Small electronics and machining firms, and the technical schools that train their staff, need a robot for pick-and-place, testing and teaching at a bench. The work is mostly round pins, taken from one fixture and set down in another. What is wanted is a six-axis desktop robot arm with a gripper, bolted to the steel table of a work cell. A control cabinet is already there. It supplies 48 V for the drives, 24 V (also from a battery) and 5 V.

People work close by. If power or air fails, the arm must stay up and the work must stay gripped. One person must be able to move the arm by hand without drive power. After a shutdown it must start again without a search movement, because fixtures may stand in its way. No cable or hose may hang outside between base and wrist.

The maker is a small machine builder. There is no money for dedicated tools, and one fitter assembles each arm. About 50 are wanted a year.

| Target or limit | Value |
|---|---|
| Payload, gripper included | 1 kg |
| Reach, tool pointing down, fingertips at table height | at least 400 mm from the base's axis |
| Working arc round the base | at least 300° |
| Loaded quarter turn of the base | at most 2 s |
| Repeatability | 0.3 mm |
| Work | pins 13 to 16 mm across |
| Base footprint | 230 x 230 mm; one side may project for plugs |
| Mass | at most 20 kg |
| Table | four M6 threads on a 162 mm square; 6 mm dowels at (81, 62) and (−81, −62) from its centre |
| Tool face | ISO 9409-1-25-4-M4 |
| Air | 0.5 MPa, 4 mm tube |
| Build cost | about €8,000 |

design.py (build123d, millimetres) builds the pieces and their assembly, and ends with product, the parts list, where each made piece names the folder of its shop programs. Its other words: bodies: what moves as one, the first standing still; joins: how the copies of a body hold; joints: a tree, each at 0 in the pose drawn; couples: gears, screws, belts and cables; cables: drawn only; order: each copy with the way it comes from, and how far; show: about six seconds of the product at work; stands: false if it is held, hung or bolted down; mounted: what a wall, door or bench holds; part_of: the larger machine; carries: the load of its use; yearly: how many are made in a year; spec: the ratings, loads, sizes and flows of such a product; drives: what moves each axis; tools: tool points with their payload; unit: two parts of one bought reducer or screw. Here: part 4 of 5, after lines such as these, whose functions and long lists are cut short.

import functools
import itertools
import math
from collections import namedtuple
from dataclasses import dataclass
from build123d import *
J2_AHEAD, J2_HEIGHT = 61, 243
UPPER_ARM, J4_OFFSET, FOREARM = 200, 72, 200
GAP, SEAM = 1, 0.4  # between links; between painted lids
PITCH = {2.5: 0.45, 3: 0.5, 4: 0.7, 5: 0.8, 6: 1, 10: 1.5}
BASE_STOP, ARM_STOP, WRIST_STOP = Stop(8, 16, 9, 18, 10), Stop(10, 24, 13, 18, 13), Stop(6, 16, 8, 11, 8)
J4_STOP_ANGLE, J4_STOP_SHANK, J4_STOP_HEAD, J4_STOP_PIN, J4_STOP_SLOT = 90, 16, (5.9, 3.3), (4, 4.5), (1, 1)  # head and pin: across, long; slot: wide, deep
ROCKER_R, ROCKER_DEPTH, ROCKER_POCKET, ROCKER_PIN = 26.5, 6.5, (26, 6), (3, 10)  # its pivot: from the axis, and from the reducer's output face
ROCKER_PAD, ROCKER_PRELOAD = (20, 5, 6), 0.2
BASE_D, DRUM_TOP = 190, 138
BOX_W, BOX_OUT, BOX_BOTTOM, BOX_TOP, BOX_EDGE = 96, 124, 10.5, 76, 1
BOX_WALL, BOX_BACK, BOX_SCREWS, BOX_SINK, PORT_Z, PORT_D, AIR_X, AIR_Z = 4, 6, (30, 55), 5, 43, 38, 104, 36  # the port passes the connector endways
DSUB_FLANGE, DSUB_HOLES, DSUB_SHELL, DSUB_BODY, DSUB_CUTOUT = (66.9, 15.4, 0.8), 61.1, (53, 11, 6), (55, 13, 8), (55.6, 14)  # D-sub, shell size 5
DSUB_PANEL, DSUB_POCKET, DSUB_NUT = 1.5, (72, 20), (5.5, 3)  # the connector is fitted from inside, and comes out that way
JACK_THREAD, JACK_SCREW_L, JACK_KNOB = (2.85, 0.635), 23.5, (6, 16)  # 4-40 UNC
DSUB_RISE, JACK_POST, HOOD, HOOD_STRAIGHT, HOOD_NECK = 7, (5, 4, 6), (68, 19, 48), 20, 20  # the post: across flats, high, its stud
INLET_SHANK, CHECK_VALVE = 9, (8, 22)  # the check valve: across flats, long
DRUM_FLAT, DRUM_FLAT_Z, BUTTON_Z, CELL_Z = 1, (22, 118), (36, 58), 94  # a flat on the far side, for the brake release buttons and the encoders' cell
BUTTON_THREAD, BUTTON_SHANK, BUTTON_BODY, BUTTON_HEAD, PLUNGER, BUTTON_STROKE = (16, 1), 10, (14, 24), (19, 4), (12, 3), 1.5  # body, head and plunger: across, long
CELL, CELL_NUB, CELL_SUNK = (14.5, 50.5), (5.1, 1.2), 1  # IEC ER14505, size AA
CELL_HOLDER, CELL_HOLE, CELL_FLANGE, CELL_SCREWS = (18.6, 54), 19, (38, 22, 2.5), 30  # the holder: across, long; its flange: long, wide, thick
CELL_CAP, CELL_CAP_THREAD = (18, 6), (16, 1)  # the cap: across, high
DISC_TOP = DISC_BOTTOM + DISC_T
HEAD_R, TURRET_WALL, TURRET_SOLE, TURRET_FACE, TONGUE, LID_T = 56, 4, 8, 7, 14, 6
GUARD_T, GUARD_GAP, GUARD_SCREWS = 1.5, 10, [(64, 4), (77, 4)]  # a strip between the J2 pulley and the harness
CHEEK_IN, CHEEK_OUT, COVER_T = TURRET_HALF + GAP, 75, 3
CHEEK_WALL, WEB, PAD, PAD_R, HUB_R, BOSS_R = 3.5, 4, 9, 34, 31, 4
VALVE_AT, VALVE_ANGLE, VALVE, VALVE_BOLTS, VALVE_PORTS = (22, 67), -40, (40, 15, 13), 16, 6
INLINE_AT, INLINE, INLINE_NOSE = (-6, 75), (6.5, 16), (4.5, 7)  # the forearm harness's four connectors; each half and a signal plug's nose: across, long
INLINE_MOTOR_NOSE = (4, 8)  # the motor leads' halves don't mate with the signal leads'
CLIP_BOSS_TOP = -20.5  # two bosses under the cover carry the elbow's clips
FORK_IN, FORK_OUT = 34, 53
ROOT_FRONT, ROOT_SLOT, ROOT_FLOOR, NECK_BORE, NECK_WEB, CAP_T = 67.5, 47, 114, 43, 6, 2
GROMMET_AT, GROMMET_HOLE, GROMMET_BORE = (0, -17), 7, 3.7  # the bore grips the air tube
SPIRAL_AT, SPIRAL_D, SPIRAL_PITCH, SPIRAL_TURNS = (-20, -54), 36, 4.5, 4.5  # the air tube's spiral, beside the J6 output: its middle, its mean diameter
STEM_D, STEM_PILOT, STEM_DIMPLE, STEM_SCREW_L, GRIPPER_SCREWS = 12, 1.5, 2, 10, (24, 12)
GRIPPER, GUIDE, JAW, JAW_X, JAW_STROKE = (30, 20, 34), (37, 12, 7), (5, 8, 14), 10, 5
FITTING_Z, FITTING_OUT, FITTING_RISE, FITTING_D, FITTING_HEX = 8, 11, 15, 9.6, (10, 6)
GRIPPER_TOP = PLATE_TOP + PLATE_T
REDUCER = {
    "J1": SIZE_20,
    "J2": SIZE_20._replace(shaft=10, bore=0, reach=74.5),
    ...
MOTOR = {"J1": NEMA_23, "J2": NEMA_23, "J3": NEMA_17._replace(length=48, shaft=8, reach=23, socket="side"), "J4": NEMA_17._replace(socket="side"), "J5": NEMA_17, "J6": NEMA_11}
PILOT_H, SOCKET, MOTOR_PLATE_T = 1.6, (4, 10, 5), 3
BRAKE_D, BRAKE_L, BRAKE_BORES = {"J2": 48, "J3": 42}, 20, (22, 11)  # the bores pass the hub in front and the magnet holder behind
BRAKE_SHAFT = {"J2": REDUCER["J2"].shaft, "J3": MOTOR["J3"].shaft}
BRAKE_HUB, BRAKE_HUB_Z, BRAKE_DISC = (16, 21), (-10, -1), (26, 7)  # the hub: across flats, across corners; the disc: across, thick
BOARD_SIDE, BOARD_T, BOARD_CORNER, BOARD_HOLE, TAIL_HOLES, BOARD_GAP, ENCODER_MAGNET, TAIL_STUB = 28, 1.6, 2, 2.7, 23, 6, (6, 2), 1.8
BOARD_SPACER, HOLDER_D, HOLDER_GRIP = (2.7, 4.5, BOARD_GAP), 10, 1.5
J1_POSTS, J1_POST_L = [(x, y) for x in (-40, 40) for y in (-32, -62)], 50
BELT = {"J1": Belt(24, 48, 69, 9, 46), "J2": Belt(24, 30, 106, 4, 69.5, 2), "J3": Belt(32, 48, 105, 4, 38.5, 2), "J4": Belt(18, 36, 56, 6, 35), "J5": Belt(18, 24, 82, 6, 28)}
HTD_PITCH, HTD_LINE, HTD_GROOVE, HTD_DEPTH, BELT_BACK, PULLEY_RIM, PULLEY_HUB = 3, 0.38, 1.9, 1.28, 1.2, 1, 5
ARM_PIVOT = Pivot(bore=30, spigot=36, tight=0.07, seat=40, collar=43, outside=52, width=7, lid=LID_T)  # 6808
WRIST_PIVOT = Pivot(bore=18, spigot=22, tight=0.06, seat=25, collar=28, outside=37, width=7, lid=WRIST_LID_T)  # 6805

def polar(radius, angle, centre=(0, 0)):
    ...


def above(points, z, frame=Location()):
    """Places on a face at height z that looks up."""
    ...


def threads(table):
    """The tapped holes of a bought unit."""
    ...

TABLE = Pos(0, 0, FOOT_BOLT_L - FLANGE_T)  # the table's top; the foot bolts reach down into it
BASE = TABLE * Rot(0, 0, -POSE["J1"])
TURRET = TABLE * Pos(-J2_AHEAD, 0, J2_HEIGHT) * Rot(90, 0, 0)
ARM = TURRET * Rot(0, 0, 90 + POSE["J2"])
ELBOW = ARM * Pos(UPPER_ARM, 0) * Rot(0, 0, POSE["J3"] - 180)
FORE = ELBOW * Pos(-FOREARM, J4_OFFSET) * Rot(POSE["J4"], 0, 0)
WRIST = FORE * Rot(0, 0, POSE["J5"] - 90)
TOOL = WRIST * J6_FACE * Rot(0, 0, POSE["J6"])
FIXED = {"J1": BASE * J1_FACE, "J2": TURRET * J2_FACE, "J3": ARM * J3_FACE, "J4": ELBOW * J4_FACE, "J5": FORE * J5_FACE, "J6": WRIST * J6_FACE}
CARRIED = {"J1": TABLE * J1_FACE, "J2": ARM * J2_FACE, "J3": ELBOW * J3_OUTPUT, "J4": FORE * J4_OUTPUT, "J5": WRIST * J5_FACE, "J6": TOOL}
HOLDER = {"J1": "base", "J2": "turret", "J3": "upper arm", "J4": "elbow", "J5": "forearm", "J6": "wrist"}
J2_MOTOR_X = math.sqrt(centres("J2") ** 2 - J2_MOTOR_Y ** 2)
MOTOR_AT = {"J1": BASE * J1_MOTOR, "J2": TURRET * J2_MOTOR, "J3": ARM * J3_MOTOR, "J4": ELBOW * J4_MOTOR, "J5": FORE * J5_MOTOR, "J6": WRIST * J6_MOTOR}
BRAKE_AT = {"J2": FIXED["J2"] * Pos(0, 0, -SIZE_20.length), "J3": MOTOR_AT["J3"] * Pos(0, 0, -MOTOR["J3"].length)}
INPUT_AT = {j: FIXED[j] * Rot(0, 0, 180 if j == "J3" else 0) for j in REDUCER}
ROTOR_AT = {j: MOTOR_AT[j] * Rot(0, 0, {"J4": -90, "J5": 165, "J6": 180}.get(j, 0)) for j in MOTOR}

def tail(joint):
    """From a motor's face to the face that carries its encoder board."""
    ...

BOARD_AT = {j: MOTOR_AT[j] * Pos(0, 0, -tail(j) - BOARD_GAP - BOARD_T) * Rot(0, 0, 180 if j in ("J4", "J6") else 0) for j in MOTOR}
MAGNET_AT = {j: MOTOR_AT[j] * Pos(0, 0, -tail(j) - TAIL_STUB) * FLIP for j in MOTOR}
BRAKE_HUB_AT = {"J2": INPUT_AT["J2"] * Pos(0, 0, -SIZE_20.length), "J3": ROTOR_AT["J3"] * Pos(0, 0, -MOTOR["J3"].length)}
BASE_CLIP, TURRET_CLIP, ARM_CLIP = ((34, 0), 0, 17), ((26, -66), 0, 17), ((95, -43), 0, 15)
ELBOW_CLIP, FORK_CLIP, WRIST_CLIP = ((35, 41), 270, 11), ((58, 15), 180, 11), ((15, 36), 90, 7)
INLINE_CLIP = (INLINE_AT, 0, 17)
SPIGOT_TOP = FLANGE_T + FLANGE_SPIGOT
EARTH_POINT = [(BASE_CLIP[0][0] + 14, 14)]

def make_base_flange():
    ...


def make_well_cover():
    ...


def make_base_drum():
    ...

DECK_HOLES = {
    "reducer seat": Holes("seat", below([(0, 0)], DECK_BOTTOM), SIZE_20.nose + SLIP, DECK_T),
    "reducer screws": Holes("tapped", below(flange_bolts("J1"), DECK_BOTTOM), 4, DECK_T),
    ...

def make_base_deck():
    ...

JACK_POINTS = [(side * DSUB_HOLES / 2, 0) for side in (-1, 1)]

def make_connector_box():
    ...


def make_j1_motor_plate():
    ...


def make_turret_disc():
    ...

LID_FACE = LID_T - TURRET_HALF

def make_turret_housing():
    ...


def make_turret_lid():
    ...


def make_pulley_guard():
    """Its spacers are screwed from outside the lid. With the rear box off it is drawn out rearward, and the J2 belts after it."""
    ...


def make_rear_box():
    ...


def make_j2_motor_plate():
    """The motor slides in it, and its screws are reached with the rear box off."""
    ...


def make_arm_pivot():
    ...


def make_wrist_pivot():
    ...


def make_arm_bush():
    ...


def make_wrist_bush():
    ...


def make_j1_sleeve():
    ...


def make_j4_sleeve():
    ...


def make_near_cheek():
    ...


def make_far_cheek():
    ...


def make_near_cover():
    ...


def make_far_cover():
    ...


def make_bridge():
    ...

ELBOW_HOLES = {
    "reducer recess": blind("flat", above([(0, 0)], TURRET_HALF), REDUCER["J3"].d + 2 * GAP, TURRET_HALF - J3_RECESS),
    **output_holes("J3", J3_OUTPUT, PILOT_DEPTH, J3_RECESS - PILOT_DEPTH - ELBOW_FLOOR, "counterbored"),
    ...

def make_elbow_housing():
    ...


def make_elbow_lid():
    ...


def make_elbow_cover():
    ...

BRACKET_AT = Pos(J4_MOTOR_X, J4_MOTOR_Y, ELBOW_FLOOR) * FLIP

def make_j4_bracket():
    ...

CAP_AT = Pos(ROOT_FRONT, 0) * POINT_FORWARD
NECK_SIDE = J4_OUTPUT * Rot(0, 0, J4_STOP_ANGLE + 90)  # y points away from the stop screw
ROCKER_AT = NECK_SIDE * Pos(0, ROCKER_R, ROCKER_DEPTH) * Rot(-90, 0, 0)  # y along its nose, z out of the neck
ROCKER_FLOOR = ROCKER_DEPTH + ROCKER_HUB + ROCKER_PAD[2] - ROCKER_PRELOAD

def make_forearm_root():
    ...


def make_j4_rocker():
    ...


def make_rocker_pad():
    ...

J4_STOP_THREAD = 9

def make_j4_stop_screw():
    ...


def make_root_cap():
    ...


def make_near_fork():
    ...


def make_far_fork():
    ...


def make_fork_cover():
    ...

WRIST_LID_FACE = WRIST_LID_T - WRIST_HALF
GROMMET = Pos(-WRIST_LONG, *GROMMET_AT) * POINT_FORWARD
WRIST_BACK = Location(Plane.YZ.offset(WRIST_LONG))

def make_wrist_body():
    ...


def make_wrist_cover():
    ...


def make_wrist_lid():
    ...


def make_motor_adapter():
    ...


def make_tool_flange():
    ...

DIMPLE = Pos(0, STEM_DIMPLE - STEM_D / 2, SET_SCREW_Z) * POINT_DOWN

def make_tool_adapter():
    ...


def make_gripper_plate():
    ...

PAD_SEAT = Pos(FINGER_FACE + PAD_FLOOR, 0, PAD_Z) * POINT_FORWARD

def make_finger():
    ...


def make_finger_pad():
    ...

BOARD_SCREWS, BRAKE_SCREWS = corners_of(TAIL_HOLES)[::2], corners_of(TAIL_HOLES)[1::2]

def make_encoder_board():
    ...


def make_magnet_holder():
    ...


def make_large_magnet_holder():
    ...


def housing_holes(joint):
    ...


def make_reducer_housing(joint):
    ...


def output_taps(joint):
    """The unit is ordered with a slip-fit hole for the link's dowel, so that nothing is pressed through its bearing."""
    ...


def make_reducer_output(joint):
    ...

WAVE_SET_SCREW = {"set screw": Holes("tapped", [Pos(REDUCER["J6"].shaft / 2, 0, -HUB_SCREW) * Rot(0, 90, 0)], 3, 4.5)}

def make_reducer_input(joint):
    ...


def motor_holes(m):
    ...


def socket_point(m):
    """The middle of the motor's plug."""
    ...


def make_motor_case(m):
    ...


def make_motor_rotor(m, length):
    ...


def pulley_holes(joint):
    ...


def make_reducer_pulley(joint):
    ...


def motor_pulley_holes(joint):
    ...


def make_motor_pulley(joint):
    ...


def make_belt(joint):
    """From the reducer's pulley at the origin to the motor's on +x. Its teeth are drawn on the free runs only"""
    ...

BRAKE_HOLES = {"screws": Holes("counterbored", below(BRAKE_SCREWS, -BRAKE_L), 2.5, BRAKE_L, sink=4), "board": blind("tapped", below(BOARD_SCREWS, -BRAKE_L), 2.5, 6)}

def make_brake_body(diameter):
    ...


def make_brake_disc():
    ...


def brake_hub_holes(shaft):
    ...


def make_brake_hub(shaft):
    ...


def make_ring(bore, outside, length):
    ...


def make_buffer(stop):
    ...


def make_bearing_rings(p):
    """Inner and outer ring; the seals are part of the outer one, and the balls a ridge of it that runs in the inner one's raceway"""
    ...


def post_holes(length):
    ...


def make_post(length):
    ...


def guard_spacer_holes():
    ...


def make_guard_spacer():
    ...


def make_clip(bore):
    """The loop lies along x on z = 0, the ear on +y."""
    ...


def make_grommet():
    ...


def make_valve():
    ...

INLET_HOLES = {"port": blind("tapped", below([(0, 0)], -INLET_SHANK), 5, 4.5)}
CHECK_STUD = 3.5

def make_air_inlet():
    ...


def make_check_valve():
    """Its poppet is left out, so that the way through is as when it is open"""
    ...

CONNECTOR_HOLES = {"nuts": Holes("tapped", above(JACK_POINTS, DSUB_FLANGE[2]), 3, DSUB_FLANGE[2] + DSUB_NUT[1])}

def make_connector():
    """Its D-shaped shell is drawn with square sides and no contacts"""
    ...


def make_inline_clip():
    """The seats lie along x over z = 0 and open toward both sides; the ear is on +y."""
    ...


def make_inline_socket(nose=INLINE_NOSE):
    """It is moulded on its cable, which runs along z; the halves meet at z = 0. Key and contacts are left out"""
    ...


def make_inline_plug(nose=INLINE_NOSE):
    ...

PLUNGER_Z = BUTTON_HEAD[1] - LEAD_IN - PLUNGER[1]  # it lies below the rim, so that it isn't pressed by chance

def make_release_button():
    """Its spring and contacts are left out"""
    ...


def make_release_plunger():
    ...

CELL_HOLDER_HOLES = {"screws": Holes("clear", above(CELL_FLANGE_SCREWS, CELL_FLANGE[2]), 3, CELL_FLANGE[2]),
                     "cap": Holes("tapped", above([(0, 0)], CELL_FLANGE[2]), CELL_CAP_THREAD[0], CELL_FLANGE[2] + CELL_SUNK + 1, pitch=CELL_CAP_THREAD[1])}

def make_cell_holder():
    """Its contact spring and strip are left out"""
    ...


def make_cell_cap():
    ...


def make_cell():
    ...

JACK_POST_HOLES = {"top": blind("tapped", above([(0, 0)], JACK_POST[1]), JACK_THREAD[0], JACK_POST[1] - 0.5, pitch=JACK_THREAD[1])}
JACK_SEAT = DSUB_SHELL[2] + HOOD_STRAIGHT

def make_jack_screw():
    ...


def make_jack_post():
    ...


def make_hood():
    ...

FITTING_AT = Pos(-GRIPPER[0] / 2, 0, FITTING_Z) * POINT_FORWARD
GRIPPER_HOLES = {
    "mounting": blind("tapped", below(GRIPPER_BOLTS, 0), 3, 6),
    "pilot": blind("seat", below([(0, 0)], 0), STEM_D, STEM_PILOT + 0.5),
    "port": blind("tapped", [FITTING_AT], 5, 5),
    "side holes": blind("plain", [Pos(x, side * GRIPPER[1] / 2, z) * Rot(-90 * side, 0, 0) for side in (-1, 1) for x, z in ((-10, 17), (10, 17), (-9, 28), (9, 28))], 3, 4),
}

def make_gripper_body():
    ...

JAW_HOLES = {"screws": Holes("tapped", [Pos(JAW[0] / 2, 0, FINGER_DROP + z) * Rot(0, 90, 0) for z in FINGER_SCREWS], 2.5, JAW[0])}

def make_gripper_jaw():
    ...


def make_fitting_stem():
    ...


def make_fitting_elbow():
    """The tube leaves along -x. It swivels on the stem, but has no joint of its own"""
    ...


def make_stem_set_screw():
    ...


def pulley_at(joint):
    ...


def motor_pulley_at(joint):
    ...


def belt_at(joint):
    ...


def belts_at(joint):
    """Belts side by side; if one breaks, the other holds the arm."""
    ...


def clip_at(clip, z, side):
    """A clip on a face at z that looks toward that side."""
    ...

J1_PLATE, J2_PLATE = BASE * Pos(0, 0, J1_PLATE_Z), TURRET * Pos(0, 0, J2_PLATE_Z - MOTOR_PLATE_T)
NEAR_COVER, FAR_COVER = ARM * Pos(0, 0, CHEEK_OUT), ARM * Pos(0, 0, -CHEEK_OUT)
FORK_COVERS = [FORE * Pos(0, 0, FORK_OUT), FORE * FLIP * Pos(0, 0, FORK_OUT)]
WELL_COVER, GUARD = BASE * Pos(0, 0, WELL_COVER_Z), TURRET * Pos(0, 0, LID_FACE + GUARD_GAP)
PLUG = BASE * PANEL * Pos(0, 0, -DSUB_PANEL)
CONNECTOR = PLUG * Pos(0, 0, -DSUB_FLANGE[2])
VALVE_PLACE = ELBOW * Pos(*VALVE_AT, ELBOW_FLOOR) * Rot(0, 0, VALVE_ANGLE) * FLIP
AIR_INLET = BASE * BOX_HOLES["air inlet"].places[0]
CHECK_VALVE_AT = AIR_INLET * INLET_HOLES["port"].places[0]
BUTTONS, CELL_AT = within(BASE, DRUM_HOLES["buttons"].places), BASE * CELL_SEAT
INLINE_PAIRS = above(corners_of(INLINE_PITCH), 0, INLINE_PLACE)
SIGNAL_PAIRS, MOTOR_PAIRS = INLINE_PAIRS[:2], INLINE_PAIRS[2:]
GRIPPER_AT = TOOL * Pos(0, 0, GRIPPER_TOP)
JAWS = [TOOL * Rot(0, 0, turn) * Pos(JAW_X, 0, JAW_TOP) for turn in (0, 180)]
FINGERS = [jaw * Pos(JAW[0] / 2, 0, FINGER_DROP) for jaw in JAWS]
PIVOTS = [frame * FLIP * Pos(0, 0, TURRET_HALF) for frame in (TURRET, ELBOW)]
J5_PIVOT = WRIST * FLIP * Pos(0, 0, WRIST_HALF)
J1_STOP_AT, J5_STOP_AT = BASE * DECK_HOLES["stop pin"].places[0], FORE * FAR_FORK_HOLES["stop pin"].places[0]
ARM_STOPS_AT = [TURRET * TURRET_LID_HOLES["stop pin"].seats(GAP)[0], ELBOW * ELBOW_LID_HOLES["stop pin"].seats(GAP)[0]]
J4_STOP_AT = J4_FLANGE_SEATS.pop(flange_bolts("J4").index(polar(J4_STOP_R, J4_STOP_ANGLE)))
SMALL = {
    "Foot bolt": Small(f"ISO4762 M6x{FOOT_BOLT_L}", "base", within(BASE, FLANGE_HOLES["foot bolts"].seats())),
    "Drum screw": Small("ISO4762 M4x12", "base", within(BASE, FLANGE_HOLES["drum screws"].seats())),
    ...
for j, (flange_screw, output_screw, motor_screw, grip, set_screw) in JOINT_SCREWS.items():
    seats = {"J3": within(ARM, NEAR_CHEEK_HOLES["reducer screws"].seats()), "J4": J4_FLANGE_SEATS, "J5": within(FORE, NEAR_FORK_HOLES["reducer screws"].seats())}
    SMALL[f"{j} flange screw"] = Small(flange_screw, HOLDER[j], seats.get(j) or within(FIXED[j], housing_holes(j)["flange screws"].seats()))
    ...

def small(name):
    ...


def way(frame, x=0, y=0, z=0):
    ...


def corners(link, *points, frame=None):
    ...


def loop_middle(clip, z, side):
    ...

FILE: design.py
BASE_RUN, TURRET_RUN, ARM_RUN = loop_middle(BASE_CLIP, SPIGOT_TOP, 1), loop_middle(TURRET_CLIP, LID_FACE, 1), loop_middle(ARM_CLIP, -CHEEK_IN - PAD, -1)
ELBOW_RUN, INLINE_RUN = loop_middle(ELBOW_CLIP, CLIP_BOSS_TOP, -1), loop_middle(INLINE_CLIP, CLIP_BOSS_TOP, -1)

FORK_RUN, WRIST_RUN = loop_middle(FORK_CLIP, -FORK_IN - WEB, -1), loop_middle(WRIST_CLIP, WRIST_LID_FACE, 1)
UNDER_GUARD, OVER_HUB, OVER_LID, BESIDE_MOTOR, OVER_FORK_HUB = LID_FACE + GUARD_GAP / 2, -67, -32.5, -30.5, -48
TURRET_Y, ARM_Y, ELBOW_X, FORK_Y, WRIST_X = TURRET_CLIP[0][1], ARM_CLIP[0][1], ELBOW_CLIP[0][0], FORK_CLIP[0][1], WRIST_CLIP[0][0]

# A trunk: the frame in which it starts along x, its bend radius, and its corners
Trunk = namedtuple("Trunk", "start bend corners")
MAIN = Trunk(BASE, 17, corners("base", (BOX_OUT - DSUB_PANEL - DSUB_FLANGE[2] - DSUB_BODY[2], 0, PORT_Z + DSUB_RISE), (74, 0, PORT_Z), (54, 0, BASE_RUN),
                               (-80, 0, BASE_RUN), (-54, 58, 38), (46, 48, 40), (48, -14, 46), (0, 0, 48))
             + corners("turret", (J2_AHEAD, TURRET_Y, 0), (43, TURRET_Y, TURRET_RUN), (-12, TURRET_Y, TURRET_RUN), (-14, -36, UNDER_GUARD), (0, 0, UNDER_GUARD))
             + corners("upper arm", (0, 0, OVER_HUB), (50, 18, OVER_HUB), (66, ARM_Y, ARM_RUN), (130, ARM_Y, ARM_RUN), (152, 16, OVER_HUB), (UPPER_ARM, 0, OVER_HUB))
             + corners("elbow", (0, 0, OVER_LID), (4, -34, OVER_LID), (42, -28, OVER_LID), (ELBOW_X, 14, ELBOW_RUN), (ELBOW_X, 45, ELBOW_RUN)))
OUTER = Trunk(ELBOW, 15, corners("elbow", (INLINE_AT[0] - INLINE[1], INLINE_AT[1], INLINE_RUN), (-36, INLINE_AT[1], INLINE_RUN), (-36, -28, BESIDE_MOTOR), (-9, -34, BESIDE_MOTOR),
                                 (-10, 25, BESIDE_MOTOR), (2, 58, BESIDE_MOTOR), (0, J4_OFFSET, 0))
              + corners("forearm", (121, 0, 0), (106, 17, -20), (72, 17, -17), (73, -17, -21), (106, -18, -26), (102, FORK_Y, FORK_RUN), (47, FORK_Y, FORK_RUN),
                        (20, 22, OVER_FORK_HUB), (-13, 24, OVER_FORK_HUB), (-26, 0, OVER_FORK_HUB), (-12, -23, OVER_FORK_HUB), (26, -24, OVER_FORK_HUB), (28, 2, OVER_FORK_HUB), (0, 0, OVER_FORK_HUB))
              + corners("wrist", (0, 0, WRIST_RUN)))
BEND = 3.3  # times a cable's diameter

# Each cable's place in a trunk: radius and angle. The main trunk lies flat under the pulley guard; the outer one is 8.8 across in the J4 sleeve.
MAIN_LAY, OUTER_LAY = -158, -36
IN_MAIN = {"air": (0, 0), "J2 signal": (5.5, 30), "J2 motor": (6.1, 90), "J3 motor": (5.5, 210), "J3 signal": (5.5, 330),
           **{name: (3.55, 60 * k) for k, name in enumerate(("J4 motor", "J5 motor", "J5 signal", "J6 signal", "J6 motor", "J4 signal"))}}
IN_OUTER = {"air": (2.4, 0), "J6 signal": (2.9, 82), "J6 motor": (2.9, 147), "J5 motor": (2.9, 213), "J5 signal": (2.9, 278)}
IN_LINE = ("J5 signal", "J6 signal", "J6 motor", "J5 motor")  # round the in-line connectors


def strand(trunk, radius, angle):
    """The trunk's corners, moved aside to one cable's place in the bundle; each with its bend radius."""
    (link, start), (_, second), *_ = trunk.corners
    ahead, across = (second - start).normalized(), Vector(*way(trunk.start, y=1))
    across = (across - ahead * across.dot(ahead)).normalized()
    y, z = polar(radius, angle)
    side = across * y + across.cross(ahead) * z
    out = [(link, start + (across * 2 * y + across.cross(ahead) * z / 2 if trunk is MAIN else side))]  # fanned out at the base connector
    for (_, a), (link, b), (_, c) in zip(trunk.corners, trunk.corners[1:], trunk.corners[2:]):
        before, after = (b - a).normalized(), (c - b).normalized()
        mitre, outward = (before + after).normalized(), (before * before.dot(after) - after).normalized()
        out.append((link, b + side - before * (side.dot(mitre) / before.dot(mitre)), trunk.bend + side.dot(outward)))
        side -= mitre * (2 * side.dot(mitre))
    return out + [(trunk.corners[-1][0], trunk.corners[-1][1] + side)]


def main(name, count=None):
    """A cable's first so many corners in the main trunk."""
    return strand(MAIN, IN_MAIN[name][0], IN_MAIN[name][1] + MAIN_LAY)[:count]


def outer(name, count=None):
    return strand(OUTER, IN_OUTER[name][0], IN_OUTER[name][1] + OUTER_LAY)[:count]


def run_on(route, more):
    """The route, with its last corner so much further on."""
    (_, before, *_), (link, last, *_) = route[-2:]
    return route[:-1] + [(link, last + (last - before).normalized() * more)]


def cable(d, cores, finish, route):
    """Straight runs from corner to corner, joined by arcs."""
    links, spots = [c[0] for c in route], [c[1] for c in route]
    heads = [(b - a).normalized() for a, b in zip(spots, spots[1:])]
    turns = [0] + [math.radians(u.get_angle(v)) for u, v in zip(heads, heads[1:])] + [0]
    wanted = [max(BEND * d, *c[2:], 0) * math.tan(turn / 2) for c, turn in zip(route, turns)]
    share = [min(1, 0.99 * (b - a).length / (s + t)) for a, b, s, t in zip(spots, spots[1:], wanted, wanted[1:])]
    through = [(links[0], spots[0], heads[0])]
    for k, (u, v) in enumerate(zip(heads, heads[1:]), 1):
        back, steps = wanted[k] * min(share[k - 1:k + 1]), math.ceil(turns[k] / math.radians(32))
        radius, inward = back / math.tan(turns[k] / 2), (v - u * u.dot(v)).normalized()
        for a in (turns[k] * i / steps for i in range(steps + 1)):
            at = spots[k] + u * (radius * math.sin(a) - back) + inward * (radius * (1 - math.cos(a)))
            if (at - through[-1][1]).length > 1:
                through.append((links[k], at, u * math.cos(a) + inward * math.sin(a)))
    through = through[:len(through) - ((spots[-1] - through[-1][1]).length < 1)] + [(links[-1], spots[-1], heads[-1])]
    return {"d": d, "cores": cores, "finish": finish, "through": [[link, [round(v, 2) for v in at], [round(v, 3) for v in head]] for link, at, head in through]}


def plug(joint, angle, out):
    """The last two corners of a cable to an encoder board: its signal plug at 0, the brake's or valve's at 270."""
    return corners(HOLDER[joint], *[(*polar(BOARD_SIDE / 2 + reach, angle), BOARD_T + 2.5) for reach in (out, 0)], frame=BOARD_AT[joint])


def motor_plug(joint, x, y, z):
    """The last two corners of a motor cable, which comes from that far off its socket's middle."""
    middle = Vector(socket_point(MOTOR[joint]))
    face = Vector(*[math.copysign(size / 2, v) if v else 0 for size, v in zip(SOCKET, (x, y, z))])
    return corners(HOLDER[joint], middle + Vector(x, y, z), middle + face, frame=MOTOR_AT[joint])


def inline(name, *reach):
    """Corners in line with a cable's in-line connector, so far behind its socket; -2 x its length is the plug's end."""
    return corners("elbow", *[(0, 0, INLINE[1] + z) for z in reach], frame=INLINE_PAIRS[IN_LINE.index(name)])


def spiral():
    """The air tube's corners, from the way into its spiral to the last turn; four make a turn."""
    r, (x, y) = SPIRAL_D / 2, SPIRAL_AT
    turns = [(*polar(r * math.sqrt(2), 225 + 90 * k, SPIRAL_AT), SPIRAL_PITCH * k / 4) for k in range(round(4 * SPIRAL_TURNS))]
    return [(*spot, r) for spot in corners("wrist", (x - r, y + SPIRAL_D, 0), *turns, frame=FIXED["J6"])]


def harness():
    motor, signal, lead, air = "black rubber", "grey rubber", "brown rubber", "clear"
    valve_ports = [corners("elbow", *[(side * VALVE_PORTS, 0, VALVE[2] + up) for up in (out, 2)], frame=VALVE_PLACE) for side, out in ((-1, 24), (1, 30))]
    to_inline = {"J5 signal": (15, 11), "J6 signal": (17, 10.5), "J6 motor": (15, 13), "J5 motor": (13, 11)}  # how far each runs straight out of the clip, and into its socket
    from_inline = {name: inline(name, -2 * INLINE[1]) + outer(name)[1:] for name in IN_LINE}
    to_buttons = [corners("base", (45, 62, z), (BUTTON_BODY[0] / 2, BASE_D / 2 - BUTTON_BODY[1] + 3, z)) for z in BUTTON_Z]
    return [
        cable(15, 72, "black rubber", corners("base", (0, 0, DSUB_SHELL[2] + HOOD[2]), (0, 0, 90), (0, 7.5 - PORT_Z - DSUB_RISE, 145), (0, 7.5 - PORT_Z - DSUB_RISE, 190), frame=PLUG)),
        cable(2, 1, "green rubber", strand(MAIN, 9, 337)[:2] + corners("base", (64, 14, 14), (EARTH_POINT[0][0] + 4.5, EARTH_POINT[0][1], SPIGOT_TOP + 1))),
        *[cable(3, 6, lead, strand(MAIN, 9.5, angle)[:2] + route) for angle, route in zip((7, 37), to_buttons)],
        cable(2, 2, "red rubber", strand(MAIN, 9.5, 67)[:2] + corners("base", *[(0, BASE_D / 2 - CELL_HOLDER[1] + 3, CELL_Z - CELL_HOLDER[0] / 2 - down) for down in (15, 0)])),
        cable(4, 4, motor, strand(MAIN, 9.4, 217)[:2] + corners("base", (35, -38, 12)) + motor_plug("J1", 0, 0, -18.5)),
        cable(3, 5, signal, strand(MAIN, 9, 157)[:2] + plug("J1", 0, 36)),
        cable(4, 4, motor, main("J2 motor", 10) + corners("turret", (7, -67, -23.5), (7, -75, 14), (100, -75, 14)) + motor_plug("J2", 0, -38, 0)),
        cable(3, 7, signal, main("J2 signal", 10) + corners("turret", (10, -61, -27), (10, -62, 13), (77, -62, 13), (77, -38, 13)) + plug("J2", 0, 19)),
        cable(2, 2, lead, corners("turret", (0, -BRAKE_D["J2"] / 2, -2), (0, -45, -2), (45, -55, 21), (78, -68.5, 21), (J2_MOTOR_X, -68.5, 21)) + plug("J2", 270, 17.5)),
        cable(3, 4, motor, main("J3 motor", 16) + corners("upper arm", (111, -38.5, -60), (109, -10, -59), (82, 10, -52)) + motor_plug("J3", 0, 0, -25)),
        cable(3, 7, signal, main("J3 signal", 16) + corners("upper arm", (116, -42, -69.5), (121, -10, -69.5)) + plug("J3", 0, 10.5)),
        cable(2, 2, lead, corners("upper arm", (-12, -15.5, -BRAKE_L), (-12, -15.5, -40), (0, -21, -40), frame=BRAKE_AT["J3"]) + plug("J3", 270, 7)),
        cable(3, 4, motor, run_on(main("J4 motor"), 8) + motor_plug("J4", 0, -20, 0)),
        cable(3, 7, signal, run_on(main("J4 signal"), 10) + plug("J4", 0, 15)),
        cable(2, 2, lead, corners("elbow", (VALVE[0] / 2, 0, 6), (26, 0, 6), frame=VALVE_PLACE) + corners("elbow", (33, 38, 16)) + plug("J4", 270, 8)),
        *[cable(3, *((4, motor) if "motor" in name else (5, signal)), run_on(main(name), out) + inline(name, back, 0)) for name, (out, back) in to_inline.items()],
        cable(3, 4, motor, run_on(from_inline["J5 motor"][:14], 6) + corners("forearm", (39, -16, -46), (74, -19, -44)) + motor_plug("J5", 0, -20, 0)),
        cable(3, 5, signal, run_on(from_inline["J5 signal"][:14], 10) + corners("forearm", (36, -21, -48), (79, -20, -47), (79, -21.5, -6), (116, -20, -5)) + plug("J5", 0, 10)),
        cable(3, 4, motor, from_inline["J6 motor"] + corners("wrist", (-12, 44, WRIST_RUN), (-14, 48, 7), (13, 49, 8), (WRIST_X + 1.6, 51, WRIST_RUN)) + motor_plug("J6", 0, 18, 0)),
        cable(3, 5, signal, from_inline["J6 signal"] + corners("wrist", (-19, 43, WRIST_RUN), (-18, 48, 12), (10, 52, 12), (WRIST_X - 1.6, 53, WRIST_RUN),
                                                                  (WRIST_X - 1.6, 10, WRIST_RUN), (24, 8, 0)) + plug("J6", 0, 11)),
        cable(4, 0, air, corners("base", *[(AIR_X + x, BOX_W / 2 + y, z) for x, y, z in ((0, 0, AIR_Z), (0, 35, AIR_Z), (70, 35, 2), (110, 35, 2))])),
        cable(4, 0, air, corners("base", (0, 0, CHECK_VALVE[1] - 8), frame=CHECK_VALVE_AT) + corners("base", (AIR_X, 0, AIR_Z)) + run_on(main("air"), 7)[1:] + valve_ports[1]),
        cable(4, 0, air, valve_ports[0][::-1] + corners("elbow", (-3, 76, -4), (-9, 74.5, 2)) + run_on(outer("air"), GROMMET_AT[1] - WRIST_RUN)[7:]
              + corners("wrist", (-48, *GROMMET_AT)) + spiral()  # it pays out as J6 winds the tube up, and draws it back
              + corners("tool", *[(-GRIPPER[0] / 2 - FITTING_OUT, 0, GRIPPER_TOP + FITTING_Z - up) for up in (31, 5)])),
    ]


if __name__ == "__main__":
    board, spacer, arm_buffer, guard_spacer = make_encoder_board(), make_ring(*BOARD_SPACER), make_buffer(ARM_STOP), make_guard_spacer()
    arm_pivot, arm_bush, fork_cover, finger, jaw = make_arm_pivot(), make_arm_bush(), make_fork_cover(), make_finger(), make_gripper_jaw()
    arm_inner, arm_outer = make_bearing_rings(ARM_PIVOT)
    wrist_inner, wrist_outer = make_bearing_rings(WRIST_PIVOT)
    holder, large_holder, finger_pad = make_magnet_holder(), make_large_magnet_holder(), make_finger_pad()
    j1_post, jack_post, jack_screw = make_post(J1_POST_L), make_jack_post(), make_jack_screw()
    button, plunger, inline_socket, inline_plug = make_release_button(), make_release_plunger(), make_inline_socket(), make_inline_plug()
    inline_motor_socket, inline_motor_plug = make_inline_socket(INLINE_MOTOR_NOSE), make_inline_plug(INLINE_MOTOR_NOSE)
    j2_belt, j3_belt = make_belt("J2"), make_belt("J3")
    assembly = Compound(children=[
        BASE * make_base_flange(),  # Base flange-1
        WELL_COVER * make_well_cover(),  # Well cover-1
        BASE * make_base_drum(),  # Base drum-1
        BASE * make_base_deck(),  # Base deck-1
        BASE * make_connector_box(),  # Connector box-1
        CONNECTOR * make_connector(),  # Connector-1
        PLUG * make_hood(),  # Connector hood-1
        *[place * jack_post for place in above(JACK_POINTS, DSUB_PANEL, PLUG)],  # Jack post
        *[place * jack_screw for place in above(JACK_POINTS, JACK_SEAT, PLUG)],  # Jack screw
        AIR_INLET * make_air_inlet(),  # Air inlet-1
        CHECK_VALVE_AT * make_check_valve(),  # Check valve-1
        *[place * button for place in BUTTONS],  # Brake release button
        *[place * Pos(0, 0, PLUNGER_Z) * plunger for place in BUTTONS],  # Brake release plunger
        CELL_AT * make_cell_holder(),  # Cell holder-1
        CELL_AT * Pos(0, 0, -CELL_SUNK - CELL[1]) * make_cell(),  # Cell-1
        CELL_AT * Pos(0, 0, CELL_FLANGE[2]) * make_cell_cap(),  # Cell cap-1
        J1_PLATE * make_j1_motor_plate(),  # J1 motor plate-1
        *[BASE * place * j1_post for place in DECK_HOLES["posts"].places],  # J1 post
        TABLE * make_turret_disc(),  # Turret disc-1
        TABLE * Pos(0, 0, DISC_TOP + TURRET_SOLE) * make_j1_sleeve(),  # J1 sleeve-1
        TURRET * make_turret_housing(),  # Turret housing-1
        TURRET * make_turret_lid(),  # Turret lid-1
        GUARD * make_pulley_guard(),  # Pulley guard-1
        *[place * guard_spacer for place in above(GUARD_SCREWS, -GUARD_GAP, GUARD)],  # Guard spacer
        TURRET * make_rear_box(),  # Rear box-1
        J2_PLATE * make_j2_motor_plate(),  # J2 motor plate-1
        *[place * arm_pivot for place in PIVOTS],  # Arm pivot
        *[place * arm_bush for place in PIVOTS],  # Arm bush
        *[place * Pos(0, 0, GAP) * arm_inner for place in PIVOTS],  # Arm bearing inner ring
        *[place * Pos(0, 0, GAP) * arm_outer for place in PIVOTS],  # Arm bearing outer ring
        ARM * make_near_cheek(),  # Near cheek-1
        ARM * make_far_cheek(),  # Far cheek-1
        ARM * make_bridge(),  # Bridge-1
        NEAR_COVER * make_near_cover(),  # Near cover-1
        FAR_COVER * make_far_cover(),  # Far cover-1
        ELBOW * make_elbow_housing(),  # Elbow housing-1
        ELBOW * make_elbow_lid(),  # Elbow lid-1
        ELBOW * make_elbow_cover(),  # Elbow cover-1
        ELBOW * BRACKET_AT * make_j4_bracket(),  # J4 bracket-1
        VALVE_PLACE * make_valve(),  # Valve-1
        *[place * inline_socket for place in SIGNAL_PAIRS],  # In-line socket
        *[place * inline_plug for place in SIGNAL_PAIRS],  # In-line plug
        *[place * inline_motor_socket for place in MOTOR_PAIRS],  # In-line motor socket
        *[place * inline_motor_plug for place in MOTOR_PAIRS],  # In-line motor plug
        J4_STOP_AT * make_j4_stop_screw(),  # J4 stop screw-1
        FORE * make_forearm_root(),  # Forearm root-1
        FORE * ROCKER_AT * make_j4_rocker(),  # J4 rocker-1
        FORE * NECK_SIDE * Pos(0, ROCKER_R, ROCKER_FLOOR) * make_rocker_pad(),  # Rocker pad-1
        FORE * CAP_AT * make_root_cap(),  # Root cap-1
        CARRIED["J4"] * Pos(0, 0, NECK_WEB) * make_j4_sleeve(),  # J4 sleeve-1
        FORE * make_near_fork(),  # Near fork-1
        FORE * make_far_fork(),  # Far fork-1
        *[place * fork_cover for place in FORK_COVERS],  # Fork cover
        WRIST * make_wrist_body(),  # Wrist body-1
        WRIST * make_wrist_lid(),  # Wrist lid-1
        WRIST * WRIST_BACK * make_wrist_cover(),  # Wrist cover-1
        J5_PIVOT * make_wrist_pivot(),  # Wrist pivot-1
        J5_PIVOT * make_wrist_bush(),  # Wrist bush-1
        J5_PIVOT * Pos(0, 0, GAP) * wrist_inner,  # Wrist bearing inner ring-1
        J5_PIVOT * Pos(0, 0, GAP) * wrist_outer,  # Wrist bearing outer ring-1
        WRIST * GROMMET * make_grommet(),  # Grommet-1
        MOTOR_AT["J6"] * make_motor_adapter(),  # Motor adapter-1
        TOOL * make_tool_flange(),  # Tool flange-1
        TOOL * make_tool_adapter(),  # Tool adapter-1
        TOOL * make_gripper_plate(),  # Gripper plate-1
        TOOL * DIMPLE * make_stem_set_screw(),  # Stem set screw-1
        GRIPPER_AT * make_gripper_body(),  # Gripper body-1
        GRIPPER_AT * FITTING_AT * make_fitting_stem(),  # Fitting stem-1
        GRIPPER_AT * FITTING_AT * make_fitting_elbow(),  # Fitting elbow-1
        *[place * jaw for place in JAWS],  # Gripper jaw
        *[place * finger for place in FINGERS],  # Finger
        *[place * PAD_SEAT * finger_pad for place in FINGERS],  # Finger pad
        FIXED["J1"] * make_reducer_housing("J1"),  # J1 reducer housing-1
        CARRIED["J1"] * make_reducer_output("J1"),  # J1 reducer output-1
        INPUT_AT["J1"] * make_reducer_input("J1"),  # J1 wave generator-1
        MOTOR_AT["J1"] * make_motor_case(MOTOR["J1"]),  # J1 motor-1
        ROTOR_AT["J1"] * make_motor_rotor(MOTOR["J1"], tail("J1")),  # J1 rotor-1
        pulley_at("J1") * make_reducer_pulley("J1"),  # J1 pulley-1
        motor_pulley_at("J1") * make_motor_pulley("J1"),  # J1 motor pulley-1
        belt_at("J1") * make_belt("J1"),  # J1 belt-1
        FIXED["J2"] * make_reducer_housing("J2"),  # J2 reducer housing-1
        CARRIED["J2"] * make_reducer_output("J2"),  # J2 reducer output-1
        INPUT_AT["J2"] * make_reducer_input("J2"),  # J2 wave generator-1
        MOTOR_AT["J2"] * make_motor_case(MOTOR["J2"]),  # J2 motor-1
        ROTOR_AT["J2"] * make_motor_rotor(MOTOR["J2"], tail("J2")),  # J2 rotor-1
        pulley_at("J2") * make_reducer_pulley("J2"),  # J2 pulley-1
        motor_pulley_at("J2") * make_motor_pulley("J2"),  # J2 motor pulley-1
        *[place * j2_belt for place in belts_at("J2")],  # J2 belt
        FIXED["J3"] * make_reducer_housing("J3"),  # J3 reducer housing-1
        CARRIED["J3"] * make_reducer_output("J3"),  # J3 reducer output-1
        INPUT_AT["J3"] * make_reducer_input("J3"),  # J3 wave generator-1
        MOTOR_AT["J3"] * make_motor_case(MOTOR["J3"]),  # J3 motor-1
        ROTOR_AT["J3"] * make_motor_rotor(MOTOR["J3"], tail("J3")),  # J3 rotor-1
        pulley_at("J3") * make_reducer_pulley("J3"),  # J3 pulley-1
        motor_pulley_at("J3") * make_motor_pulley("J3"),  # J3 motor pulley-1
        *[place * j3_belt for place in belts_at("J3")],  # J3 belt
        FIXED["J4"] * make_reducer_housing("J4"),  # J4 reducer housing-1
        CARRIED["J4"] * make_reducer_output("J4"),  # J4 reducer output-1
        INPUT_AT["J4"] * make_reducer_input("J4"),  # J4 wave generator-1
        MOTOR_AT["J4"] * make_motor_case(MOTOR["J4"]),  # J4 motor-1
        ROTOR_AT["J4"] * make_motor_rotor(MOTOR["J4"], tail("J4")),  # J4 rotor-1
        pulley_at("J4") * make_reducer_pulley("J4"),  # J4 pulley-1
        motor_pulley_at("J4") * make_motor_pulley("J4"),  # J4 motor pulley-1
        belt_at("J4") * make_belt("J4"),  # J4 belt-1
        FIXED["J5"] * make_reducer_housing("J5"),  # J5 reducer housing-1
        CARRIED["J5"] * make_reducer_output("J5"),  # J5 reducer output-1
        INPUT_AT["J5"] * make_reducer_input("J5"),  # J5 wave generator-1
        MOTOR_AT["J5"] * make_motor_case(MOTOR["J5"]),  # J5 motor-1
        ROTOR_AT["J5"] * make_motor_rotor(MOTOR["J5"], tail("J5")),  # J5 rotor-1
        pulley_at("J5") * make_reducer_pulley("J5"),  # J5 pulley-1
        motor_pulley_at("J5") * make_motor_pulley("J5"),  # J5 motor pulley-1
        belt_at("J5") * make_belt("J5"),  # J5 belt-1
        FIXED["J6"] * make_reducer_housing("J6"),  # J6 reducer housing-1
        CARRIED["J6"] * make_reducer_output("J6"),  # J6 reducer output-1
        INPUT_AT["J6"] * make_reducer_input("J6"),  # J6 wave generator-1
        MOTOR_AT["J6"] * make_motor_case(MOTOR["J6"]),  # J6 motor-1
        ROTOR_AT["J6"] * make_motor_rotor(MOTOR["J6"], tail("J6")),  # J6 rotor-1
        BRAKE_AT["J2"] * make_brake_body(BRAKE_D["J2"]),  # J2 brake-1
        BRAKE_HUB_AT["J2"] * make_brake_disc(),  # J2 brake disc-1
        BRAKE_HUB_AT["J2"] * make_brake_hub(BRAKE_SHAFT["J2"]),  # J2 brake hub-1
        BRAKE_AT["J3"] * make_brake_body(BRAKE_D["J3"]),  # J3 brake-1
        BRAKE_HUB_AT["J3"] * make_brake_disc(),  # J3 brake disc-1
        BRAKE_HUB_AT["J3"] * make_brake_hub(BRAKE_SHAFT["J3"]),  # J3 brake hub-1
        *[place * board for place in BOARD_AT.values()],  # Encoder board

        *[place * spacer for frame in BOARD_AT.values() for place in above(BOARD_SCREWS, BOARD_T, frame)],  # Board spacer
        *[MAGNET_AT[j] * large_holder for j in ("J1", "J2", "J3")],  # Large magnet holder
        *[MAGNET_AT[j] * holder for j in ("J4", "J5", "J6")],  # Magnet holder
        J1_STOP_AT * make_buffer(BASE_STOP),  # Buffer-1
        *[place * arm_buffer for place in ARM_STOPS_AT],  # Arm buffer
        J5_STOP_AT * make_buffer(WRIST_STOP),  # Wrist buffer-1
        BASE * clip_at(BASE_CLIP, SPIGOT_TOP, 1) * make_clip(BASE_CLIP[2]),  # Base clip-1
        TURRET * clip_at(TURRET_CLIP, LID_FACE, 1) * make_clip(TURRET_CLIP[2]),  # Turret clip-1
        ARM * clip_at(ARM_CLIP, -CHEEK_IN - PAD, -1) * make_clip(ARM_CLIP[2]),  # Arm clip-1
        ELBOW * clip_at(ELBOW_CLIP, CLIP_BOSS_TOP, -1) * make_clip(ELBOW_CLIP[2]),  # Elbow clip-1
        ELBOW * clip_at(INLINE_CLIP, CLIP_BOSS_TOP, -1) * make_inline_clip(),  # In-line clip-1
        FORE * clip_at(FORK_CLIP, -FORK_IN - WEB, -1) * make_clip(FORK_CLIP[2]),  # Fork clip-1
        WRIST * clip_at(WRIST_CLIP, WRIST_LID_FACE, 1) * make_clip(WRIST_CLIP[2]),  # Wrist clip-1
        *small("Foot bolt"),  # Foot bolt
        *small("Drum screw"),  # Drum screw
        *small("Drum dowel"),  # Drum dowel
        *small("Well cover screw"),  # Well cover screw
        *small("Deck screw"),  # Deck screw
        *small("Box screw"),  # Box screw
        *small("Air inlet nut"),  # Air inlet nut
        *small("Earth screw"),  # Earth screw
        *small("Earth washer"),  # Earth washer
        *small("Base clip screw"),  # Base clip screw
        *small("Cell holder screw"),  # Cell holder screw
        *small("J1 plate screw"),  # J1 plate screw
        *small("J1 plate washer"),  # J1 plate washer
        *small("Toe screw"),  # Toe screw
        *small("Tongue screw"),  # Tongue screw
        *small("Turret dowel"),  # Turret dowel
        *small("J2 plate screw"),  # J2 plate screw
        *small("J2 motor washer"),  # J2 motor washer
        *small("Turret lid screw"),  # Turret lid screw
        *small("Turret lid dowel"),  # Turret lid dowel
        *small("Turret clip screw"),  # Turret clip screw
        *small("Guard screw"),  # Guard screw
        *small("Guard spacer screw"),  # Guard spacer screw
        *small("Top screw"),  # Top screw
        *small("Rear box screw"),  # Rear box screw
        *small("Near bridge screw"),  # Near bridge screw
        *small("Far bridge screw"),  # Far bridge screw
        *small("Near bridge dowel"),  # Near bridge dowel
        *small("Arm clip screw"),  # Arm clip screw
        *small("Near cover screw"),  # Near cover screw
        *small("Far cover screw"),  # Far cover screw
        *small("Bracket screw"),  # Bracket screw
        *small("Bracket washer"),  # Bracket washer
        *small("Valve screw"),  # Valve screw
        *small("Elbow lid screw"),  # Elbow lid screw
        *small("Elbow cover screw"),  # Elbow cover screw
        *small("Elbow lid dowel"),  # Elbow lid dowel
        *small("Elbow clip screw"),  # Elbow clip screw
        *small("Rocker pin"),  # Rocker pin
        *small("Cap screw"),  # Cap screw
        *small("Near fork screw"),  # Near fork screw
        *small("Far fork screw"),  # Far fork screw
        *small("Near fork dowel"),  # Near fork dowel
        *small("Far fork dowel"),  # Far fork dowel
        *small("Fork clip screw"),  # Fork clip screw
        *small("Near fork cover screw"),  # Near fork cover screw
        *small("Far fork cover screw"),  # Far fork cover screw
        *small("Wrist lid screw"),  # Wrist lid screw
        *small("Wrist lid dowel"),  # Wrist lid dowel
        *small("Wrist clip screw"),  # Wrist clip screw
        *small("Wrist cover screw"),  # Wrist cover screw
        *small("Motor adapter screw"),  # Motor adapter screw
        *small("Tool dowel"),  # Tool dowel
        *small("Tool screw"),  # Tool screw
        *small("Gripper screw"),  # Gripper screw
        *small("Stem key"),  # Stem key
        *small("Right finger screw"),  # Right finger screw
        *small("Left finger screw"),  # Left finger screw
        *small("J1 stop pin"),  # J1 stop pin
        *small("J2 stop pin"),  # J2 stop pin
        *small("J3 stop pin"),  # J3 stop pin
        *small("J5 stop pin"),  # J5 stop pin
        *small("J2 hub set screw"),  # J2 hub set screw
        *small("J3 hub set screw"),  # J3 hub set screw
        *small("J2 brake screw"),  # J2 brake screw
        *small("J3 brake screw"),  # J3 brake screw
        *small("J3 motor washer"),  # J3 motor washer
        *small("J5 motor washer"),  # J5 motor washer
        *small("J6 set screw"),  # J6 set screw
        *small("J1 flange screw"),  # J1 flange screw
        *small("J1 output screw"),  # J1 output screw
        *small("J1 output dowel"),  # J1 output dowel
        *small("J1 motor screw"),  # J1 motor screw
        *small("J1 board screw"),  # J1 board screw
        *small("J1 encoder magnet"),  # J1 encoder magnet
        *small("J1 set screw"),  # J1 set screw
        *small("J1 motor set screw"),  # J1 motor set screw
        *small("J2 flange screw"),  # J2 flange screw
        *small("J2 output screw"),  # J2 output screw
        *small("J2 output dowel"),  # J2 output dowel
        *small("J2 motor screw"),  # J2 motor screw
        *small("J2 board screw"),  # J2 board screw
        *small("J2 encoder magnet"),  # J2 encoder magnet
        *small("J2 set screw"),  # J2 set screw
        *small("J2 motor set screw"),  # J2 motor set screw
        *small("J3 flange screw"),  # J3 flange screw
        *small("J3 output screw"),  # J3 output screw
        *small("J3 output dowel"),  # J3 output dowel
        *small("J3 motor screw"),  # J3 motor screw
        *small("J3 board screw"),  # J3 board screw
        *small("J3 encoder magnet"),  # J3 encoder magnet
        *small("J3 set screw"),  # J3 set screw
        *small("J3 motor set screw"),  # J3 motor set screw
        *small("J4 flange screw"),  # J4 flange screw
        *small("J4 output screw"),  # J4 output screw
        *small("J4 output dowel"),  # J4 output dowel
        *small("J4 motor screw"),  # J4 motor screw
        *small("J4 board screw"),  # J4 board screw
        *small("J4 encoder magnet"),  # J4 encoder magnet
        *small("J4 set screw"),  # J4 set screw
        *small("J4 motor set screw"),  # J4 motor set screw
        *small("J5 flange screw"),  # J5 flange screw
        *small("J5 output screw"),  # J5 output screw
        *small("J5 output dowel"),  # J5 output dowel
        *small("J5 motor screw"),  # J5 motor screw
        *small("J5 board screw"),  # J5 board screw
        *small("J5 encoder magnet"),  # J5 encoder magnet
        *small("J5 set screw"),  # J5 set screw
        *small("J5 motor set screw"),  # J5 motor set screw
        *small("J6 flange screw"),  # J6 flange screw
        *small("J6 output screw"),  # J6 output screw
        *small("J6 output dowel"),  # J6 output dowel
        *small("J6 motor screw"),  # J6 motor screw
        *small("J6 board screw"),  # J6 board screw
        *small("J6 encoder magnet"),  # J6 encoder magnet
    ])


# ================================================================== product
YELLOW, BLACK, BRIGHT, STEEL = "#f0c400 paint", "black anodise", "aluminium", "steel"
ALLOY, SHEET, STAINLESS, ACETAL, NBR = "aluminium 6061-T6", "aluminium 5052-H32", "stainless steel 304", "acetal (POM)", "rubber NBR"
PAINTED = ["Base flange", "Base drum", "Connector box", "Turret disc", "Turret housing", "Turret lid", "Rear box", "Near cheek", "Far cheek", "Bridge", "Near cover", "Far cover",
           "Elbow housing", "Elbow lid", "Elbow cover", "Forearm root", "Root cap", "Near fork", "Far fork", "Fork cover", "Wrist body", "Wrist lid", "Wrist cover"]
BARE = ["Base deck", "Arm pivot", "Wrist pivot", "Motor adapter", "Tool adapter", "Gripper plate", "Finger", "Magnet holder", "Large magnet holder"]


def made(names, material, finish):
    return {name: {"folder": name.lower().replace("-", "").replace(" ", "_"), "material": material, "finish": finish} for name in names}


def bought(what, grams, material, finish, tapped=(), stud=None):
    """stud: a male thread down z from the origin, as diameter, pitch and length."""
    male = [{"male": True, "d": stud[0], "pitch": stud[1], "from": [0, 0, 0], "to": [0, 0, -stud[2]]}] if stud else []
    return {"bought": what, "grams": grams, "material": material, "finish": finish, "threads": threads(dict(tapped)) + male}


# Catalogue names, with the grams of the housing, the output ring and the wave generator, or of the case and the rotor
REDUCER_TYPE = {
    "J1": ("strain wave reducer size 20, 50:1, hollow shaft, crossed-roller bearing, sealed", 520, 360, 180),
    "J2": ("strain wave reducer size 20, 100:1, input shaft, crossed-roller bearing, sealed", 520, 380, 160),
    "J3": ("strain wave reducer size 17, 100:1, input shaft, crossed-roller bearing, sealed", 380, 280, 110),
    "J4": ("strain wave reducer size 11, 50:1, hollow shaft, dowel hole in the flange, crossed-roller bearing, sealed", 200, 120, 60),
    "J5": ("strain wave reducer size 11 light, 50:1, input shaft, crossed-roller bearing, sealed", 90, 60, 25),
    "J6": ("strain wave reducer size 11 flat, 50:1, hub for a 5 mm shaft, dowel hole in the flange, crossed-roller bearing, sealed", 100, 85, 25),
}
MOTOR_TYPE = {
    "J1": ("stepper motor NEMA 23 x 45, 0.7 N m, 2.8 A, M4 face, double shaft, tail tapped M2.5", 400, 150),
    "J2": ("stepper motor NEMA 23 x 45, 0.7 N m, 2.8 A, M4 face, double shaft, tail tapped M2.5", 400, 150),
    "J3": ("stepper motor NEMA 17 x 48, 0.5 N m, 1.7 A, double shaft of 8 mm in 608 bearings, tail tapped M2.5", 265, 110),
    "J4": ("stepper motor NEMA 17 x 34, 0.3 N m, 1.3 A, double shaft, tail tapped M2.5", 175, 55),
    "J5": ("stepper motor NEMA 17 x 34, 0.3 N m, 1.3 A, double shaft, tail tapped M2.5", 175, 55),
    "J6": ("stepper motor NEMA 11 x 51, 0.14 N m, 1.0 A, double shaft, tail tapped M2.5", 145, 45),
}
# The drives limit the current of J4 and J5 to what their reducers bear
DRIVE = {"J1": (25, 45, 60), "J2": (36, 60, 45), "J3": (24, 48, 50), "J4": (3.5, 8, 90), "J5": (3.5, 8, 120), "J6": (1, 1.6, 180)}  # rated and peak N m, degrees a second
GRIPPER_TYPE = "pneumatic finger cylinder (parallel gripper), bore 16, stroke 10, single acting, spring opens"
FITTING_TYPE = "push-in swivel elbow M5 for 4 mm tube"
CONNECTOR_TYPE = "connector pair, D-sub high density 78-pole, crimp contacts 3 A 60 V, panel plug with M3 clinch nuts and cable socket in a die-cast hood"
INLINE_TYPE = "in-line connector pair, round 6.5, 6-pole, keyed, moulded on its cables, 2 A 60 V"
INLINE_MOTOR_TYPE = "in-line connector pair, round 6.5, 4-pole, keyed unlike the 6-pole, moulded on its cables, 2 A 60 V"
BUTTON_TYPE = "push button 16 mm, M16x1, momentary, guarded, two changeover contacts 24 V 1 A"
CELL_HOLDER_TYPE = "panel holder for one AA cell, with screw cap and leads"

pieces = {
    **made(PAINTED, ALLOY, YELLOW), **made(BARE, ALLOY, BRIGHT), **made(["Tool flange"], ALLOY, BLACK),
    **made(["J1 motor plate", "J2 motor plate", "J4 bracket", "Well cover"], SHEET, BRIGHT), **made(["J1 sleeve", "J4 sleeve", "Arm bush", "Wrist bush"], ACETAL, "white plastic"), **made(["Encoder board"], "FR4", "green plastic"),
    **made(["Finger pad"], NBR, "black rubber"), **made(["Pulley guard"], STAINLESS, "stainless steel"),
    **made(["J4 stop screw"], "alloy steel 42CrMo4", "blackened steel"), **made(["J4 rocker"], "aluminium 7075-T6", BRIGHT), **made(["In-line clip"], "PA12", "white plastic"),
    **{name: {"bought": s.standard} for name, s in SMALL.items()},
    "Connector": bought(CONNECTOR_TYPE, 25, STEEL, "nickel", CONNECTOR_HOLES),
    "In-line socket": bought(INLINE_TYPE, 1, "PA6", "black plastic"), "In-line plug": bought(INLINE_TYPE, 1, "PA6", "black plastic"),
    "In-line motor socket": bought(INLINE_MOTOR_TYPE, 1, "PA6", "black plastic"), "In-line motor plug": bought(INLINE_MOTOR_TYPE, 1, "PA6", "black plastic"),
    "Brake release button": bought(BUTTON_TYPE, 14, "brass", "nickel", stud=(*BUTTON_THREAD, BUTTON_SHANK)), "Brake release plunger": bought(BUTTON_TYPE, 1, "PA6", "black plastic"),
    "Cell holder": bought(CELL_HOLDER_TYPE, 10, "PA6", "black plastic", CELL_HOLDER_HOLES),
    "Cell cap": bought(CELL_HOLDER_TYPE, 3, "PA6", "black plastic", stud=(*CELL_CAP_THREAD, CELL_FLANGE[2] + CELL_SUNK)),
    "Cell": bought("primary cell ER14505, size AA, 3.6 V 2.4 Ah", 18, STEEL, "white plastic"),
    "Connector hood": bought(CONNECTOR_TYPE, 110, "zinc", "dark grey paint"),
    "Jack post": bought("D-sub jack post, 4-40 female, M3 x 6 male", 1, "brass", "nickel", JACK_POST_HOLES, (3, PITCH[3], JACK_POST[2])),
    "Jack screw": bought("D-sub thumb screw 4-40", 4, STEEL, "nickel", stud=(*JACK_THREAD, JACK_SCREW_L)),
    "Air inlet": bought("push-in bulkhead connector M10x1, 4 mm tube to M5 female", 10, "brass", "nickel", INLET_HOLES, (10, 1, INLET_SHANK)),
    "Check valve": bought("check valve, M5 male to push-in for 4 mm tube, 10 bar", 5, "brass", "nickel", stud=(5, PITCH[5], CHECK_STUD)),
    "Valve": bought("latching solenoid valve 3/2, 24 V 1 W, push-in ports for 4 mm tube", 30, "PBT", "black plastic"),
    "J1 post": bought(f"hexagon spacer M4 x {J1_POST_L}, male and female", 15, STEEL, "zinc steel", post_holes(J1_POST_L), (4, PITCH[4], 6)),
    "Arm bearing inner ring": bought("ball bearing 6808-2RS", 15, STEEL, STEEL), "Arm bearing outer ring": bought("ball bearing 6808-2RS", 18, STEEL, STEEL),
    "Wrist bearing inner ring": bought("ball bearing 6805-2RS", 10, STEEL, STEEL), "Wrist bearing outer ring": bought("ball bearing 6805-2RS", 12, STEEL, STEEL),
    "Grommet": bought(f"grommet for a 7 mm hole and 4 mm tube, bore {GROMMET_BORE}", 0.3, "rubber", "black rubber"),
    "Buffer": bought("polyurethane buffer sleeve 7.7 x 18 x 10, 90 Shore A", 2.5, "rubber", "black rubber"),
    "Arm buffer": bought("polyurethane buffer sleeve 9.6 x 18 x 13, 90 Shore A", 2.8, "rubber", "black rubber"),
    "Wrist buffer": bought("polyurethane buffer sleeve 5.8 x 11 x 8, 90 Shore A", 0.7, "rubber", "black rubber"),
    "Rocker pad": bought("polyurethane buffer pad %g x %g x %g, 90 Shore A" % ROCKER_PAD, 0.7, "rubber", "black rubber"),
    "Board spacer": bought("spacer sleeve %g x %g x %g" % BOARD_SPACER, 0.1, "PA6", "white plastic"),
    "Guard spacer": bought(f"hexagon spacer M3 x {GUARD_GAP}, female", 1.5, STEEL, "zinc steel", guard_spacer_holes()),
    "Stem set screw": bought(f"set screw with cone point ISO 4027 M4x{STEM_SCREW_L}", 0.7, STEEL, "blackened steel")
    | {"threads": [{"male": True, "d": 4, "pitch": PITCH[4], "from": [0, 0, STEM_DIMPLE], "to": [0, 0, STEM_SCREW_L]}]},
    **{f"{where} clip": bought(f"cable clip, loop {clip[2]}", 1, "PA6", "black plastic") for where, clip in (("Base", BASE_CLIP), ("Turret", TURRET_CLIP), ("Arm", ARM_CLIP), ("Elbow", ELBOW_CLIP), ("Fork", FORK_CLIP), ("Wrist", WRIST_CLIP))},
    "Gripper body": bought(GRIPPER_TYPE, 101, "aluminium", BRIGHT, GRIPPER_HOLES), "Gripper jaw": bought(GRIPPER_TYPE, 7, STEEL, STEEL, JAW_HOLES),
    "Fitting stem": bought(FITTING_TYPE, 4, "brass", "brass", stud=(5, PITCH[5], 3.5)), "Fitting elbow": bought(FITTING_TYPE, 2, "PBT", "black plastic"),
}
pieces["Foot bolt"] |= {"finish": "zinc steel", "hosted": True}
pieces["Top screw"] |= {"finish": YELLOW}
pieces["J4 stop screw"]["threads"] = [{"male": True, "d": 3, "pitch": PITCH[3], "from": [0, 0, -J4_STOP_SHANK], "to": [0, 0, J4_STOP_THREAD - J4_STOP_SHANK]}]
pieces["Elbow housing"]["threads"] = threads({"reducer screws": ELBOW_HOLES["reducer screws"]})
for j in REDUCER:
    (reducer, housing_g, output_g, input_g), (motor, case_g, rotor_g) = REDUCER_TYPE[j], MOTOR_TYPE[j]
    pieces[f"{j} reducer housing"] = bought(reducer, housing_g, STEEL, "blackened steel", housing_holes(j))
    pieces[f"{j} reducer output"] = bought(reducer, output_g, STEEL, STEEL, output_taps(j))
    pieces[f"{j} wave generator"] = bought(reducer, input_g, STEEL, STEEL, WAVE_SET_SCREW if j == "J6" else ())
    pieces[f"{j} motor"] = bought(motor, case_g, STEEL, "black paint", motor_holes(MOTOR[j]))
    pieces[f"{j} rotor"] = bought(motor, rotor_g, STEEL, STEEL)
for j, belt in BELT.items():
    pieces[f"{j} motor pulley"] = bought(f"toothed pulley HTD 3M, {belt.small} teeth, flanged, bore {MOTOR[j].shaft}", round(belt.small ** 2 / 35), "aluminium", BRIGHT, motor_pulley_holes(j))
    pieces[f"{j} pulley"] = bought(f"toothed pulley HTD 3M, {belt.large} teeth, bore {REDUCER[j].shaft}", round(belt.large ** 2 / 80), "aluminium", BRIGHT, pulley_holes(j))
    pieces[f"{j} belt"] = bought(f"toothed belt HTD {HTD_PITCH * belt.teeth}-3M-{belt.width}", round(belt.teeth * belt.width / 130), "rubber", "black rubber")
for j, torque, grams in (("J2", 0.7, 180), ("J3", 0.5, 135)):
    brake, shaft = f"spring-applied brake 24 V 6 W, {torque} N m, for a square hub {BRAKE_HUB[0]}", BRAKE_SHAFT[j]
    pieces[f"{j} brake"], pieces[f"{j} brake disc"] = bought(brake, grams, STEEL, "blackened steel", BRAKE_HOLES), bought(brake, 15, STEEL, STEEL)
    pieces[f"{j} brake hub"] = bought(f"square brake hub {BRAKE_HUB[0]}, bore {shaft} H7, tapped M3", 15, STEEL, STEEL, brake_hub_holes(shaft))


def one(*names):
    return [f"{name}-1" for name in names]


def several(name, count, first=1):
    return [f"{name}-{k}" for k in range(first, first + count)]


def all_of(name):
    return several(name, len(SMALL[name].places))


def board_of(joint):
    k = int(joint[1])
    return [f"Encoder board-{k}"], several("Board spacer", 2, 2 * k - 1)


MAGNET_HOLDER = dict(zip(MOTOR, several("Large magnet holder", 3) + several("Magnet holder", 3)))
INLINE_COPIES = [copy for half in ("socket", "plug") for copy in several(f"In-line {half}", len(SIGNAL_PAIRS)) + several(f"In-line motor {half}", len(MOTOR_PAIRS))]
